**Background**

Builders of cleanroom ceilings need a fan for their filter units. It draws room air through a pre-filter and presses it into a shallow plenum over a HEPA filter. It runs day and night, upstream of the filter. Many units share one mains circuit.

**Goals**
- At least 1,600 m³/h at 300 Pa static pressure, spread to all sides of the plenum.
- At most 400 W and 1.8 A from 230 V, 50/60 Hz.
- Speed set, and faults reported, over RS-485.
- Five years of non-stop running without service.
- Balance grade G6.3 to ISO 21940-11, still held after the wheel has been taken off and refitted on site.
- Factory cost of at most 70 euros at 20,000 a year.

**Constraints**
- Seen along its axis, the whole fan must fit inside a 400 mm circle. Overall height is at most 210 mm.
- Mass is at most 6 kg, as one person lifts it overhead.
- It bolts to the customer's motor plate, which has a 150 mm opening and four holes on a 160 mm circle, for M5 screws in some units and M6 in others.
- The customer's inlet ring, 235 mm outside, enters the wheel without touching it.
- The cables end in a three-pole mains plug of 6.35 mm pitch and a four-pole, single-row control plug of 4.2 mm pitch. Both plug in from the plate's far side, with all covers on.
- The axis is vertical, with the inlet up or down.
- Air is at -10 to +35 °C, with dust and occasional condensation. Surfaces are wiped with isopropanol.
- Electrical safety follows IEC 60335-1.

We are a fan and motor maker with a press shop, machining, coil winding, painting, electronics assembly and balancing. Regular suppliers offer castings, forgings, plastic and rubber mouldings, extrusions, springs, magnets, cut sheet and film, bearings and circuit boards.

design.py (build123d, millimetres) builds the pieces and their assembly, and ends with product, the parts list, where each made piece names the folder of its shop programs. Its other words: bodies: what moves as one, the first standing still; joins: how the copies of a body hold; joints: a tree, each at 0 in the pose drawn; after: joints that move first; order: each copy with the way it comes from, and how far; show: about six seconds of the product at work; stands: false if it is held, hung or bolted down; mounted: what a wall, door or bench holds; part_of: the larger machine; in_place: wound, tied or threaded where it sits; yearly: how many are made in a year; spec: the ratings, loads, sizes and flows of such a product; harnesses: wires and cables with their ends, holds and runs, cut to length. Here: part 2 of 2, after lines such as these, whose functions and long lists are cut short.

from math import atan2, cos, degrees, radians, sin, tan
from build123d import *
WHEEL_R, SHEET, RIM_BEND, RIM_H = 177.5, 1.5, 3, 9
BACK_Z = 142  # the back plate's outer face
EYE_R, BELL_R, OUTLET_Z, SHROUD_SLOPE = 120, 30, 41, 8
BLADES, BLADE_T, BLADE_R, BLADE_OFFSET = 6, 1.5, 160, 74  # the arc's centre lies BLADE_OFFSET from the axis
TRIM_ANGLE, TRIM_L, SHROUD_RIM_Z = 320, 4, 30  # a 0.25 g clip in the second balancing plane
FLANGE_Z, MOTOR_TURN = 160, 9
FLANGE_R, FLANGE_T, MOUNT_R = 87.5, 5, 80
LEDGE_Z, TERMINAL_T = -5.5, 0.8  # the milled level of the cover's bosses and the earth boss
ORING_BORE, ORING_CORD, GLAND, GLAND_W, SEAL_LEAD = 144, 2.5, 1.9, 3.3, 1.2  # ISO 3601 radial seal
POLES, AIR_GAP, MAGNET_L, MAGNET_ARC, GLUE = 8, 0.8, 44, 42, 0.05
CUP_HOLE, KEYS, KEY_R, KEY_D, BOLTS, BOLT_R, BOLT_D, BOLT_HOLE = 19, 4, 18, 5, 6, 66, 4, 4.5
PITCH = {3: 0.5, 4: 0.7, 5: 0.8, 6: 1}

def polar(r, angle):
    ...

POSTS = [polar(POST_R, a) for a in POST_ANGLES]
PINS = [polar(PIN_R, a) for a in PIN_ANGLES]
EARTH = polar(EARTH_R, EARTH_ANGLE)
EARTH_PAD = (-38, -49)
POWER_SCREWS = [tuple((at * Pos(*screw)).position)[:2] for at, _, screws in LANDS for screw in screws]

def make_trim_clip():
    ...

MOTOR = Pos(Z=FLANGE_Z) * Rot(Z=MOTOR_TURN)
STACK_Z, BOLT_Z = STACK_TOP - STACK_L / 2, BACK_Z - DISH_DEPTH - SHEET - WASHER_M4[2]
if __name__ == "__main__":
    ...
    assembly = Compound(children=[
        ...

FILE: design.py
        Rot(Z=TRIM_ANGLE) * Pos(WHEEL_R - SHEET / 2, 0, SHROUD_RIM_Z) * Rot(X=180) * make_trim_clip(),  # Trim clip-1
    ])


def copies(name, count):
    return [f"{name}-{k + 1}" for k in range(count)]


def made(folder, material, finish, **more):
    return {"folder": folder, "material": material, "finish": finish, **more}


def bought_screw(d, length, patch=False):
    return {"bought": f"pan head screw ISO 14583 M{d}x{length}" + patch * ", with thread-locking patch", "material": "steel", "finish": "zinc steel",
            "threads": [{"male": True, "d": d, "pitch": PITCH[d], "from": [0, 0, 0], "to": [0, 0, -length]}]}


def on_motor(x, y, z):
    return list((MOTOR * Pos(x, y, z)).position)


def from_above(names, travel=40):
    return {"put": names, "from": [0, 0, 1], "travel": travel}


def from_below(names, travel=40):
    return {"put": names, "from": [0, 0, -1], "travel": travel}


BEARING = {"bought": "deep groove ball bearing 6001-2Z/C3, 12 x 28 x 8", "material": "bearing steel 100Cr6", "finish": "bright steel"}  # C3, as the tight seats take up play
EPOXY = {"material": "epoxy moulding compound", "finish": "black plastic"}
POWER_PARTS, STATOR_PINS = ["Power module-1", "Rectifier-1", "Boost transistor-1", "Boost diode-1"], copies("Phase pin", len(PINS))

product = {
    "name": "Backward-curved EC centrifugal fan, 355 mm",
    "yearly": 20000,
    "part_of": "fan filter unit",
    "stands": False,
    "mounted": ["Housing-1"],
    "pieces": {
        "Housing": made("housing", "aluminium A380", "aluminium"),
        "Cover": made("cover", "PA6-GF30 V0", "#2b2d30 plastic"),
        "Warning label": made("warning_label", "polyester film", "white plastic"),
        "Round label": made("round_label", "polyester film", "#23914a plastic"),
        "Circuit board": made("circuit_board", "FR4", "green plastic"),
        "Thermal pad": made("thermal_pad", "silicone", "grey rubber"),
        "Rectifier thermal pad": made("rectifier_pad", "silicone", "grey rubber"),
        "Boost thermal pad": made("boost_pad", "silicone", "grey rubber"),
        "Liner": made("liner", "polyester film", "white plastic"),
        "Dust cap": made("dust_cap", "TPE", "black plastic"),
        "Feed-through": made("feed_through", "rubber EPDM", "black rubber"),
        "Mains gasket": made("mains_gasket", "foam", "black foam"),
        "Control gasket": made("control_gasket", "foam", "black foam"),
        "Stator stack": made("stator_stack", "electrical steel M400-50A", "steel"),
        "Slot insulator": made("slot_insulator", "PA6 V0", "white plastic"),
        "Winding": made("winding", "copper winding", "copper"),
        "Phase pin": made("phase_pin", "brass C260", "tin"),
        "Shaft": made("shaft", "steel C45", "bright steel"),
        "Hub": made("hub", "zinc", "zinc"),
        "Preload spring": made("preload_spring", "spring steel", "bright steel"),
        "Rotor cup": made("rotor_cup", "steel DC01", "black paint"),
        "Magnet": made("magnet", "ceramic ferrite magnet", "dark grey ferrite"),
        "Back plate": made("back_plate", "aluminium 5052-H32", "aluminium"),
        "Blade": made("blade", "aluminium 5052-H32", "aluminium", set=True),
        "Shroud": made("shroud", "aluminium 5052-H32", "aluminium"),
        "Balance clip": made("balance_clip", "spring steel", "blackened steel", flexible=True),
        "Trim clip": made("trim_clip", "spring steel", "blackened steel", flexible=True),
        "Cover screw": bought_screw(5, 30, patch=True),
        "Board screw": bought_screw(3, 6),
        "Module screw": bought_screw(3, 12),
        "Package screw": bought_screw(3, 10),
        "Earth screw": bought_screw(4, 8),
        "Wheel screw": bought_screw(BOLT_D, 6, patch=True),
        **{f"{name} washer": {"bought": f"DIN137 M{d}"} for name, d in (("Board", 3), ("Earth", 4), ("Wheel", BOLT_D))},
        "Module washer": {"bought": "spring lock washer M3, DIN 7980, 3.1 x 5.6 x 1", "material": "zinc steel", "finish": "zinc steel", "grams": 0.1},
        "Flat washer": {"bought": "plain washer M3, small series, 3.2 x 6 x 0.5", "material": "zinc steel", "finish": "zinc steel", "grams": 0.1},
        "Sealing washer": {"bought": "polyamide sealing washer 5.1 x 9 x 1", "material": "PA6", "finish": "black plastic", "grams": 0.05},
        "O-ring": {"bought": f"ORING {ORING_BORE}x{ORING_CORD}", "material": "rubber EPDM"},  # 50 Shore A, greased
        "Bearing outer ring": BEARING,
        "Bearing inner ring": BEARING,
        "Circlip": {"bought": "shaft circlip DIN 471 12 x 1, groove 11.5 x 1.1", "material": "spring steel", "finish": "blackened spring steel", "grams": 0.5},
        "Mains socket": {"bought": "board socket, 3 poles, pitch 6.35, 600 V 12 A", "material": "PA6 V0", "finish": "white plastic", "grams": 3},
        "Control socket": {"bought": "board socket, 4 poles, pitch 4.2", "material": "PA6 V0", "finish": "white plastic", "grams": 2},
        "Power module": {"bought": "three-phase IGBT power module STGIPS10C60-H with over-current trip, SDIP-25L, 6 W loss", **EPOXY, "grams": 13},
        "Rectifier": {"bought": "bridge rectifier GBU4J, 2.5 W loss", **EPOXY, "grams": 4},
        "Boost transistor": {"bought": "MOSFET STF18N60M2, TO-220FP, 1.8 W loss", **EPOXY, "grams": 2},
        "Boost diode": {"bought": "SiC diode C3D04060F, TO-220FP, 1.2 W loss", **EPOXY, "grams": 2},
        "Thermal cut-out": {"bought": "bimetal winding protector, opens at 120 C, 9 x 4.4, insulated, with leads", **EPOXY, "grams": 1},
    },
    "bodies": {
        "stator": ["Housing-1"],
        "rotor": ["Shaft-1", "Hub-1", "Rotor cup-1", "Preload spring-1", "Circlip-1", "Back plate-1", "Shroud-1", *copies("Bearing inner ring", 2),
                  *copies("Magnet", POLES), *copies("Blade", BLADES), *copies("Wheel screw", BOLTS), *copies("Wheel washer", BOLTS), *copies("Balance clip", 2), "Trim clip-1"],
    },
    "joins": [
        ["Stator stack-1", "Housing-1", "press"],
        ["Slot insulator-1", "Stator stack-1", "overmould"],
        ["Winding-1", "Slot insulator-1", "glue"], ["Thermal cut-out-1", "Winding-1", "glue"],  # wound on, laced on, and varnished
        *[[name, other, how] for name in STATOR_PINS for other, how in (("Slot insulator-1", "press"), ("Circuit board-1", "solder"))],
        *[[name, "Thermal cut-out-1", "solder"] for name in STATOR_PINS[:2]], *[[name, "Winding-1", "solder"] for name in STATOR_PINS[2:]],
        *[[name, "Housing-1", "press"] for name in copies("Bearing outer ring", 2)],
        ["Feed-through-1", "Housing-1", "snap"], ["Dust cap-1", "Housing-1", "snap"],  # soft plugs, squeezed in their holes as well as barbed
        *[[name, "Circuit board-1", "solder"] for name in ("Mains socket-1", "Control socket-1", *POWER_PARTS)],
        ["Liner-1", "Housing-1", "glue"], ["Warning label-1", "Cover-1", "glue"], ["Round label-1", "Cover-1", "glue"],
        ["Hub-1", "Shaft-1", "overmould"], ["Hub-1", "Rotor cup-1", "overmould"],  # die-cast round both
        ["Circlip-1", "Shaft-1", "snap"],
        *[[name, "Rotor cup-1", "glue"] for name in copies("Magnet", POLES)],
        *[[name, other, "stake"] for name in copies("Blade", BLADES) for other in ("Back plate-1", "Shroud-1")],
        *[[name, "Back plate-1", "clamp"] for name in copies("Balance clip", 2)], ["Trim clip-1", "Shroud-1", "clamp"],  # by their own spring
    ],
    "joints": [{"name": "wheel", "type": "hinge", "on": "stator", "moves": "rotor", "at": [0, 0, FLANGE_Z + STACK_Z], "axis": [0, 0, 1]}],
    "harnesses": [{
        "name": "Earth lead", "after": "Earth screw-1",
        "ends": {"board": {"board": "Circuit board-1", "ref": "J3"},
                 "stud": {"on": "Earth screw-1", "by": "ring M4", "at": on_motor(*EARTH, LEDGE_Z), "row": [0, 0, 1],
                          "out": list((Vector(on_motor(*EARTH_PAD, 0)) - Vector(on_motor(*EARTH, 0))).normalized())}},
        "runs": [["board", 34, "stud"]],
        "wires": [["PE", "board.1", "stud.1", "0.75 mm2 green-yellow"]],
    }],
    "order": [
        {"put": ["Housing-1"]},
        from_above(["Liner-1"]),
        {"group": "wound stator", "steps": [
            {"put": ["Stator stack-1"]}, from_above(["Slot insulator-1"], 60),  # moulded round the stack
            {"put": ["Winding-1"], "in_place": "wound"}, from_above(STATOR_PINS), from_above(["Thermal cut-out-1"])]},
        from_below(["@wound stator"], 90), from_above(["Feed-through-1"]),  # the pins pass open holes, and are sealed afterwards
        from_above(["Bearing outer ring-1", "Bearing inner ring-1"]), from_below(["Bearing outer ring-2", "Bearing inner ring-2"]),
        {"group": "outer rotor", "steps": [
            {"put": ["Rotor cup-1"]}, from_above(["Hub-1"], 80), from_above(["Shaft-1"], 80),  # cup and shaft stand in the die, and the hub is cast round them
            from_above(copies("Magnet", POLES), 60), from_above(["Preload spring-1"], 80)]},  # a jig spaces and levels the magnets until the glue has cured
        from_below(["@outer rotor"], 80),
        from_above(["Circlip-1"]), from_above(["Dust cap-1"]), from_above(["Thermal pad-1", "Rectifier thermal pad-1", "Boost thermal pad-1"]),
        {"group": "electronics", "steps": [
            {"put": ["Circuit board-1"]}, from_above(["Mains socket-1", "Control socket-1"]), from_below(POWER_PARTS)]},  # soldered in a jig that levels their backs
        from_above(["@electronics"]),  # the phase pins are soldered once the board is screwed down
        *[from_above(copies(name, len(POWER_SCREWS))) for name in ("Flat washer", "Module washer")], from_above(copies("Module screw", 2) + copies("Package screw", 3)),
        *[from_above(copies(f"{name} {kind}", count)) for name, count in (("Board", len(POSTS)), ("Earth", 1)) for kind in ("washer", "screw")],
        from_above(["Mains gasket-1", "Control gasket-1"]),
        {"group": "lid", "steps": [{"put": ["Cover-1"]}, from_below(["O-ring-1"])]}, from_above(["@lid"]),
        from_above(copies("Sealing washer", 4)), from_above(copies("Cover screw", 4)), from_above(["Warning label-1", "Round label-1"]),
        {"group": "impeller", "steps": [{"put": ["Shroud-1"]}, from_above(copies("Blade", BLADES)), from_above(["Back plate-1"])]},  # then all tabs are staked
        from_below(["@impeller"], 100), from_below(copies("Wheel washer", BOLTS), 130), from_below(copies("Wheel screw", BOLTS), 130),
        # The running fan is balanced to G6.3 in two planes: the machine gives each fan's own number and places of 1 g and 0.25 g clips on both rims
        from_above(copies("Balance clip", 2)), from_below(["Trim clip-1"]),
    ],
    "show": [{"move": {"wheel": 180}, "seconds": 2}, {"move": {"wheel": 1440}, "seconds": 4, "steady": True}],
    "spec": {
        "size": [2 * WHEEL_R, 2 * WHEEL_R, None], "grams": 5400, "volts": 230, "watts": 350, "rpm": 1900, "range_c": [-20, 40],
        "mates": [["Housing-1", f"PCD {2 * MOUNT_R}", [0, 0, FLANGE_Z], [0, 0, 1]]],
        "loads": [{"joint": "wheel", "newton_metres": 1.5}],
        "flows": [{"of": "air", "bar": 0.005, "in": [0, 0, 25], "out": [*polar(WHEEL_R - 20, 15), (OUTLET_Z + BACK_Z) / 2], "bore": 40}],  # one of six passages, each 60 x 100 at its throat
    },
}
